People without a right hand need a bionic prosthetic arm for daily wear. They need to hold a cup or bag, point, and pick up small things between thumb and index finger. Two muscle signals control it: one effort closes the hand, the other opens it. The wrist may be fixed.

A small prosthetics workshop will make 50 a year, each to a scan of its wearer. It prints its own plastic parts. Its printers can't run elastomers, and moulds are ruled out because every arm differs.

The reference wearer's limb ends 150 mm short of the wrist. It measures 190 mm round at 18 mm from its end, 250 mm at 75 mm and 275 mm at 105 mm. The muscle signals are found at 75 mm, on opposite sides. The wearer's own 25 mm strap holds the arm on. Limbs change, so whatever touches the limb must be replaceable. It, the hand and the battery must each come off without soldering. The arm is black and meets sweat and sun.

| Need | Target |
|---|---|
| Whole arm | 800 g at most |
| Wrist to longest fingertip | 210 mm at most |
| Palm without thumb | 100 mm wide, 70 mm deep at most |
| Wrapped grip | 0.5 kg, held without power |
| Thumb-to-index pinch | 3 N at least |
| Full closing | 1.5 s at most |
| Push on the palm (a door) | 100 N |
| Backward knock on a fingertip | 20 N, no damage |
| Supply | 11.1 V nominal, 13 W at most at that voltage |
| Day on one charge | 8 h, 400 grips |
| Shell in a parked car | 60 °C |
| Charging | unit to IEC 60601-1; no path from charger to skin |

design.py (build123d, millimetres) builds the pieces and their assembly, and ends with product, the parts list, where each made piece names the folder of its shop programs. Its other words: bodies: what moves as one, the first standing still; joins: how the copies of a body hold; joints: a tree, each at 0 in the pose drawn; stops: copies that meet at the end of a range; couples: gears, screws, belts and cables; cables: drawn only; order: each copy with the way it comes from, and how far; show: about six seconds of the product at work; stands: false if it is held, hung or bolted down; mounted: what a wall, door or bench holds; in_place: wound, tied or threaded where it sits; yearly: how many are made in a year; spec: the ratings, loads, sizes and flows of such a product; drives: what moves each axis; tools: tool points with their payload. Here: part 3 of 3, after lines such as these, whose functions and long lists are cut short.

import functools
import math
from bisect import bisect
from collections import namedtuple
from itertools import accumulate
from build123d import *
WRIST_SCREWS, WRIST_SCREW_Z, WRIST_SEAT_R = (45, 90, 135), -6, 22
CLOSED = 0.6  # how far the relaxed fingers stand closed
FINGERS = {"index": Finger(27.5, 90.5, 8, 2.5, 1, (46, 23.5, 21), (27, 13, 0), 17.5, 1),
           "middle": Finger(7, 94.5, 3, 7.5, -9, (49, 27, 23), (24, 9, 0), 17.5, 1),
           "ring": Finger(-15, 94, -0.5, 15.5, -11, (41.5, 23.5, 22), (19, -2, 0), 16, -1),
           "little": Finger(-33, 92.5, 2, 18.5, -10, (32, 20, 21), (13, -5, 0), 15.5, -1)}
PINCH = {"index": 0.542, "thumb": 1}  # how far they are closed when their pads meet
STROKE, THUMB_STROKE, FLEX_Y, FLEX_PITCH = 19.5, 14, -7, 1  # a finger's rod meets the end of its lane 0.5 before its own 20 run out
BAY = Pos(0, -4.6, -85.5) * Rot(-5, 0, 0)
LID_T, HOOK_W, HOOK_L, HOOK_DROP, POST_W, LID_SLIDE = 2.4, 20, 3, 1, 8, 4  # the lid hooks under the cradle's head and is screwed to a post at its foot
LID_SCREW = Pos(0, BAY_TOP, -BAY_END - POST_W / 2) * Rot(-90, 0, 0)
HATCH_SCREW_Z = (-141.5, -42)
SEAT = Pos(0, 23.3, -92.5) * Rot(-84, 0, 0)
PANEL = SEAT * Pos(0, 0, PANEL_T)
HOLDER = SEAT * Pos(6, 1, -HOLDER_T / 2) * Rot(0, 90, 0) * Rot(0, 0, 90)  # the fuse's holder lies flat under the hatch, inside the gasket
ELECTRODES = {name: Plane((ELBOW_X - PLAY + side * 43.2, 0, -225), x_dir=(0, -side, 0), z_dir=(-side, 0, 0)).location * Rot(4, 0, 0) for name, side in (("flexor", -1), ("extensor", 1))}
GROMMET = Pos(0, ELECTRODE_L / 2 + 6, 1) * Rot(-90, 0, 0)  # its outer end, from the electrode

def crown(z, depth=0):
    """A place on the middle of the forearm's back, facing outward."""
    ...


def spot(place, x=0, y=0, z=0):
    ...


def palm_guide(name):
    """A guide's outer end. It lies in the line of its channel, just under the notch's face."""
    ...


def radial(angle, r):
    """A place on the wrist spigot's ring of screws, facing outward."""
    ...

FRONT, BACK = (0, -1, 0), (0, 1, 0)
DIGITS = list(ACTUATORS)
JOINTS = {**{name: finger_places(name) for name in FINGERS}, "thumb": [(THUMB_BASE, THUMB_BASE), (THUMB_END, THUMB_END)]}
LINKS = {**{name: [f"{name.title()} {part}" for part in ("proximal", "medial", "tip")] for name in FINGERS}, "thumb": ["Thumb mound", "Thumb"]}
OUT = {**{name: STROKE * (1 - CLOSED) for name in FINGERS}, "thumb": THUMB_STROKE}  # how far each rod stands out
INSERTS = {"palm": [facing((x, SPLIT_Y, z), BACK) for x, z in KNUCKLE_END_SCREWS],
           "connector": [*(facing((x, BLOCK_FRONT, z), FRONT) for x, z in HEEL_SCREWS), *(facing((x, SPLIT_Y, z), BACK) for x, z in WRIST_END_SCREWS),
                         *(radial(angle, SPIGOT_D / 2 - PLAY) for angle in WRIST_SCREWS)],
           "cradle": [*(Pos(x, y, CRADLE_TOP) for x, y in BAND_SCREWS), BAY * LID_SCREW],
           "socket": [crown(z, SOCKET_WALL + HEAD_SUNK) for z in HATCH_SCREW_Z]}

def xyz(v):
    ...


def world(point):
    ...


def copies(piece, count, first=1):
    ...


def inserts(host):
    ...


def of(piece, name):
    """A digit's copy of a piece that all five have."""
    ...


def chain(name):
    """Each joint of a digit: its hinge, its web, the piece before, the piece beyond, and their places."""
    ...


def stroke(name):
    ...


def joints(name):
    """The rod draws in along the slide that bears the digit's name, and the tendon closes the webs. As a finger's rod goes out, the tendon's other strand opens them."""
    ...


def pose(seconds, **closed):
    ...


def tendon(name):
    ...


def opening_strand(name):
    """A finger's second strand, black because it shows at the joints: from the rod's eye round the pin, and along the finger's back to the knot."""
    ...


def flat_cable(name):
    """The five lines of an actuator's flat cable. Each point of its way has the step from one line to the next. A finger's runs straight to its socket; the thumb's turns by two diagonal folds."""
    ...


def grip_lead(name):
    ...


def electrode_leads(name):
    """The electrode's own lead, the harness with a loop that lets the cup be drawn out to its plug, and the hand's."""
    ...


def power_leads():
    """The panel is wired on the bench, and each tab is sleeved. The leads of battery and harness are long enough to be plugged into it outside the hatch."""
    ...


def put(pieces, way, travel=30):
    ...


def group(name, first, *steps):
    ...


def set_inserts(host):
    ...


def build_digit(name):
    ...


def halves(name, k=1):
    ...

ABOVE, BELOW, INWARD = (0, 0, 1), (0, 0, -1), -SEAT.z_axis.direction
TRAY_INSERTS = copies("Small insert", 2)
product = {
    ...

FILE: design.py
    "joins": [
        # The barbs of a web's tongues lock in their slots. The tongues are roughened and bonded with two-part polyurethane adhesive, which holds 3 MPa: 350 N at a knuckle.
        # A PTFE rod keeps each channel open while the adhesive cures.
        *([strip, f"{link}-1", "glue"] for name in DIGITS for _, strip, before, beyond, _ in chain(name) for link in (before, beyond)),
        *([of("Grip sensor", name), f"{LINKS[name][-1]}-1", "glue"] for name in DIGITS),
        *([of("Finger pad", name), of("Grip sensor", name), "glue"] for name in DIGITS),
        *([copy, "Palm-1", "glue"] for copy in copies("Tendon guide", len(DIGITS)) + copies("Return pin", len(FINGERS))),
        *([of("Tendon hitch", name), f"{LINKS[name][-1]}-1", "glue"] for name in DIGITS),  # a drop keeps the knot from working loose; the pull bears on the pocket's wall
        *([dowel, "Palm-1", "glue"] for dowel in copies("Dowel", 2)), ["Light pipe-1", "Back cover-1", "glue"],
        # The inserts are knurled, and are melted in with an iron rather than pressed
        *([copy, piece, "press"] for host, piece in zip(INSERTS, ("Palm-1", "Wrist connector-1", "Battery cradle-1", "Socket-1")) for copy in inserts(host)),
        *([copy, "Palm-1", "press"] for copy in TRAY_INSERTS),
        ["Cup insert-1", "Battery cradle-1", "press"],
        *([grommet, "Limb cup-1", "press"] for grommet in copies("Grommet", 2)),
        *([copy, "Switch panel-1", "glue"] for copy in ("Battery socket-1", "Panel socket-1", "Fuse holder-1")),
        ["Battery pad-1", "Battery cradle-1", "glue"], ["Battery pad-2", "Battery lid-1", "glue"], ["Hatch gasket-1", "Socket-1", "glue"], ["End pad-1", "Limb cup-1", "glue"],
        *([tie, "Battery cradle-1", "tie"] for tie in copies("Cable tie", 2)),
        *([f"Electrode pad-{k}", other, "glue"] for k in (1, 2) for other in ("Limb cup-1", f"Electrode-{k}")),
        ["Power switch-1", "Switch panel-1", "snap"],
        ["Fuse-1", "Fuse holder-1", "press"],  # spring contacts hold it, and it pulls out by hand
    ],
    "joints": [joint for name in DIGITS for joint in joints(name)],
    "stops": [*({"joint": f"{name} {hinge.name}", "at": -hinge.reach * CLOSED, "between": [f"{beyond}-1", f"{before}-1"]} for name in FINGERS for hinge, _, before, beyond, _ in chain(name)),
              *({"joint": name, "at": OUT[name] - STROKE, "between": [of("Actuator rod", name), "Palm-1"]} for name in FINGERS),
              *({"joint": f"thumb {hinge.name}", "at": hinge.reach, "between": [f"{beyond}-1", f"{before}-1"]} for hinge, _, before, beyond, _ in chain("thumb")),
              {"joint": "thumb base", "at": 0, "between": ["Thumb mound-1", "Palm-1"]}],
    # A digit's joints share one tendon and have no fixed ratio: the softest web bends first, and each stops where it meets the object
    "couples": [{"follows": f"{name} {hinge.name}", "drive": name, "ratio": hinge.reach / stroke(name), "cable": True} for name in DIGITS for hinge, *_ in chain(name)],
    # Pinched: the controller first draws the thumb onto its two stops, which takes 10 N; the squeeze runs along it and leaves it there. Then the index finger closes on it.
    #        4 N on its pad ask 29, 26 and 24 N at its three joints, as the cord's friction takes 8% at each; the pads meet 4 degrees from parallel.
    # Forced back: a straight finger's rod bears on the palm, so that its tendon is a check strap 12 before the heel, and the actuator's screw carries nothing.
    #        25 N on the longest finger's tip put 200 N in the cord, whose knot holds 360; the finger gives and springs back.
    "drives": [{"joint": name, "by": [of("Actuator", name), of("Actuator rod", name)], "rated": 30, "peak": 45, "speed": 15} for name in DIGITS],
    "tools": [{"on": "Middle medial-1", "at": world(spot(JOINTS["middle"][1][1], 0, -11, 12)), "payload_kg": 0.5}],  # where a wrapped object bears
    # Rails: 11.1 V from the battery, through its plug, the 2 A fuse, the switch, which is the stop, and the panel's and wrist's plugs to the board; 1.1 A with all five motors stalled.
    #        Off, the switch lays both poles of the battery over to the jack. No other lead joins the two, so the jack never has a way to the electrodes.
    #        The charger is a plug-top unit outside the arm (12.6 V, 0.5 A, IEC 60601-1, two means of patient protection), and no household adapter fits the jack.
    #        The pack's own board balances the cells, and stops the charge at 4.25 V a cell or, by its thermistor, outside 0 to 45 C.
    #        5 V, 60 mA, from the board's regulator, for the controller, the potentiometers and the sensors. A charge lasts about ten hours.
    #        The controller reads the battery: at 10.5 V it sounds the buzzer and blinks the lamp, and at 10 V it only opens the hand.
    #        The USB port lies under the cover, for the bench; on the wearer the controller learns its muscle thresholds by itself.
    # Motors: 0.2 A each, from a 1 A bridge of U2 (index, middle), U3 (ring, little) or U4 (thumb), by lines 2 and 3 of the actuator's flat cable.
    #        The controller cuts a motor whose potentiometer stands still.
    # Potentiometers: lines 1, 4 and 5 of the same cable, to five analogue inputs. Grip sensors: a two-core lead each, to five more.
    # Electrodes: a three-core shielded lead each (5 V, signal, ground), to the last two. There are no brakes and no fan.
    # At the board the leads end in keyed JST SH and Pico-Lock plugs, and the thumb's flat cable has an extension; neither is drawn
    # A grip sensor's lead is threaded from the tip; its contacts are then crimped on, and latch into their plug in the palm.
    # A tendon is Vectran braid, which doesn't creep. Its hitch through the rod's eye isn't drawn
    # With the rod out and the digit straight, its strands are drawn taut and tied in a barrel knot, which lies in a pocket under the tip. Cutting it at a knuckle frees a grip that has lost power.
    "cables": [*map(tendon, DIGITS), *map(opening_strand, FINGERS), *(line for name in DIGITS for line in flat_cable(name)), *map(grip_lead, DIGITS),
               *(lead for name in ELECTRODES for lead in electrode_leads(name)), *power_leads()],
    "order": [
        group("connector", "Wrist connector-1", *set_inserts("connector")),
        group("hand", "Palm-1", *set_inserts("palm"), put(TRAY_INSERTS, BACK), put(copies("Dowel", 2), BACK),
              *(put(of("Tendon guide", name), palm_guide(name), 8) for name in DIGITS),
              put("@connector", BELOW), put(copies("Heel screw", 2), FRONT),
              *(put([of("Actuator", name), of("Actuator rod", name)], BACK, 50) for name in DIGITS[::-1]), put(copies("Return pin", len(FINGERS)), BACK),
              *(step for name in DIGITS[::-1] for step in build_digit(name)),
              put("Lower tray-1", BACK), put("Control board-1", BACK), put("Upper tray-1", BACK), put(copies("Tray screw", 2), BACK),
              group("cover", "Back cover-1", put("Light pipe-1", BACK)), put("@cover", BACK), put(copies("Cover screw", 4), BACK)),
        group("cup", "Limb cup-1", *(step for k, place in enumerate(ELECTRODES.values(), 1) for step in (
            put(f"Electrode pad-{k}", place, 16), put(f"Electrode-{k}", place, 16), put(f"Grommet-{k}", place * GROMMET, 6), put(halves("Electrode", k), -place.z_axis.direction))),
              {"put": ["Cup seal-1"], "in_place": "opened"}),
        group("core", "Battery cradle-1", *set_inserts("cradle"), put("Cup insert-1", BELOW), put("Battery pad-1", BAY.y_axis.direction),
              put("@cup", BELOW), put("Cup screw-1", BELOW, 140), put("End pad-1", BELOW, 140), {"put": copies("Cable tie", 2), "in_place": "tied"}),
        group("jack", "Charge jack-1", {"put": ["Jack cap-1"], "in_place": "opened"}),
        group("switch", "Power switch-1", {"put": ["Switch boot-1"], "in_place": "opened"}),
        group("panel", "Switch panel-1", put("@jack", PANEL), put("Jack nut-1", INWARD), put("@switch", PANEL), put("Fuse holder-1", INWARD), put("Fuse-1", HOLDER),
              # Each plug is listed with its socket; it comes on its lead, and is pushed in just before the panel, the cup or the hand goes on
              put(halves("Battery"), INWARD), put(halves("Panel"), INWARD)),
        group("lid", "Battery lid-1", put("Battery pad-2", -BAY.y_axis.direction)),
        {"put": ["Socket-1"]}, *set_inserts("socket"), put("@core", BELOW, 290), put("Wrist band-1", ABOVE), put(copies("Band screw", 4), ABOVE, 50),
        put("Hatch gasket-1", SEAT), put("Battery-1", BAY.y_axis.direction, 60),
        {"put": ["@lid"], "path": [xyz(BAY.z_axis.direction * -LID_SLIDE), [0, 50, 0]]}, put("Lid screw-1", BAY * LID_SCREW, 40),
        put("@panel", SEAT, 40), *(put(copy, crown(z)) for copy, z in zip(copies("Panel screw", 2), HATCH_SCREW_Z)),
        put(halves("Wrist"), ABOVE), put("@hand", ABOVE), *(put(copy, radial(angle, 0)) for copy, angle in zip(copies("Wrist screw", 3), WRIST_SCREWS)),
    ],
    "show": [
        pose(0.8, index=0, middle=0, ring=0, little=0, thumb=0),  # open
        pose(1.4, index=1, middle=1, ring=1, little=1, thumb=0.55),  # fist
        pose(1.4, index=0, thumb=0),  # point
        pose(1.2, index=0.3, middle=0.1, ring=0.1, little=0.1, thumb=PINCH["thumb"]),  # the thumb goes to its stops
        pose(0.5, **PINCH),  # pinch
        pose(0.4, index=0.4, thumb=0.8),  # let go
        pose(1.0, index=CLOSED, middle=CLOSED, ring=CLOSED, little=CLOSED, thumb=0),
    ],
    "stands": False,
    "mounted": ["Socket-1"],  # it isn't bolted down: the limb bears in the cup, and the wearer's own strap passes through the loops
    "spec": {"grams": 670,
             "volts": 11.1, "watts": 13,  # with all motors stalled
             "loads": [{"on": "Palm-1", "newtons": 100, "way": BACK, "at": world((0, -20, 45))}]},  # the wearer pushes a door
}
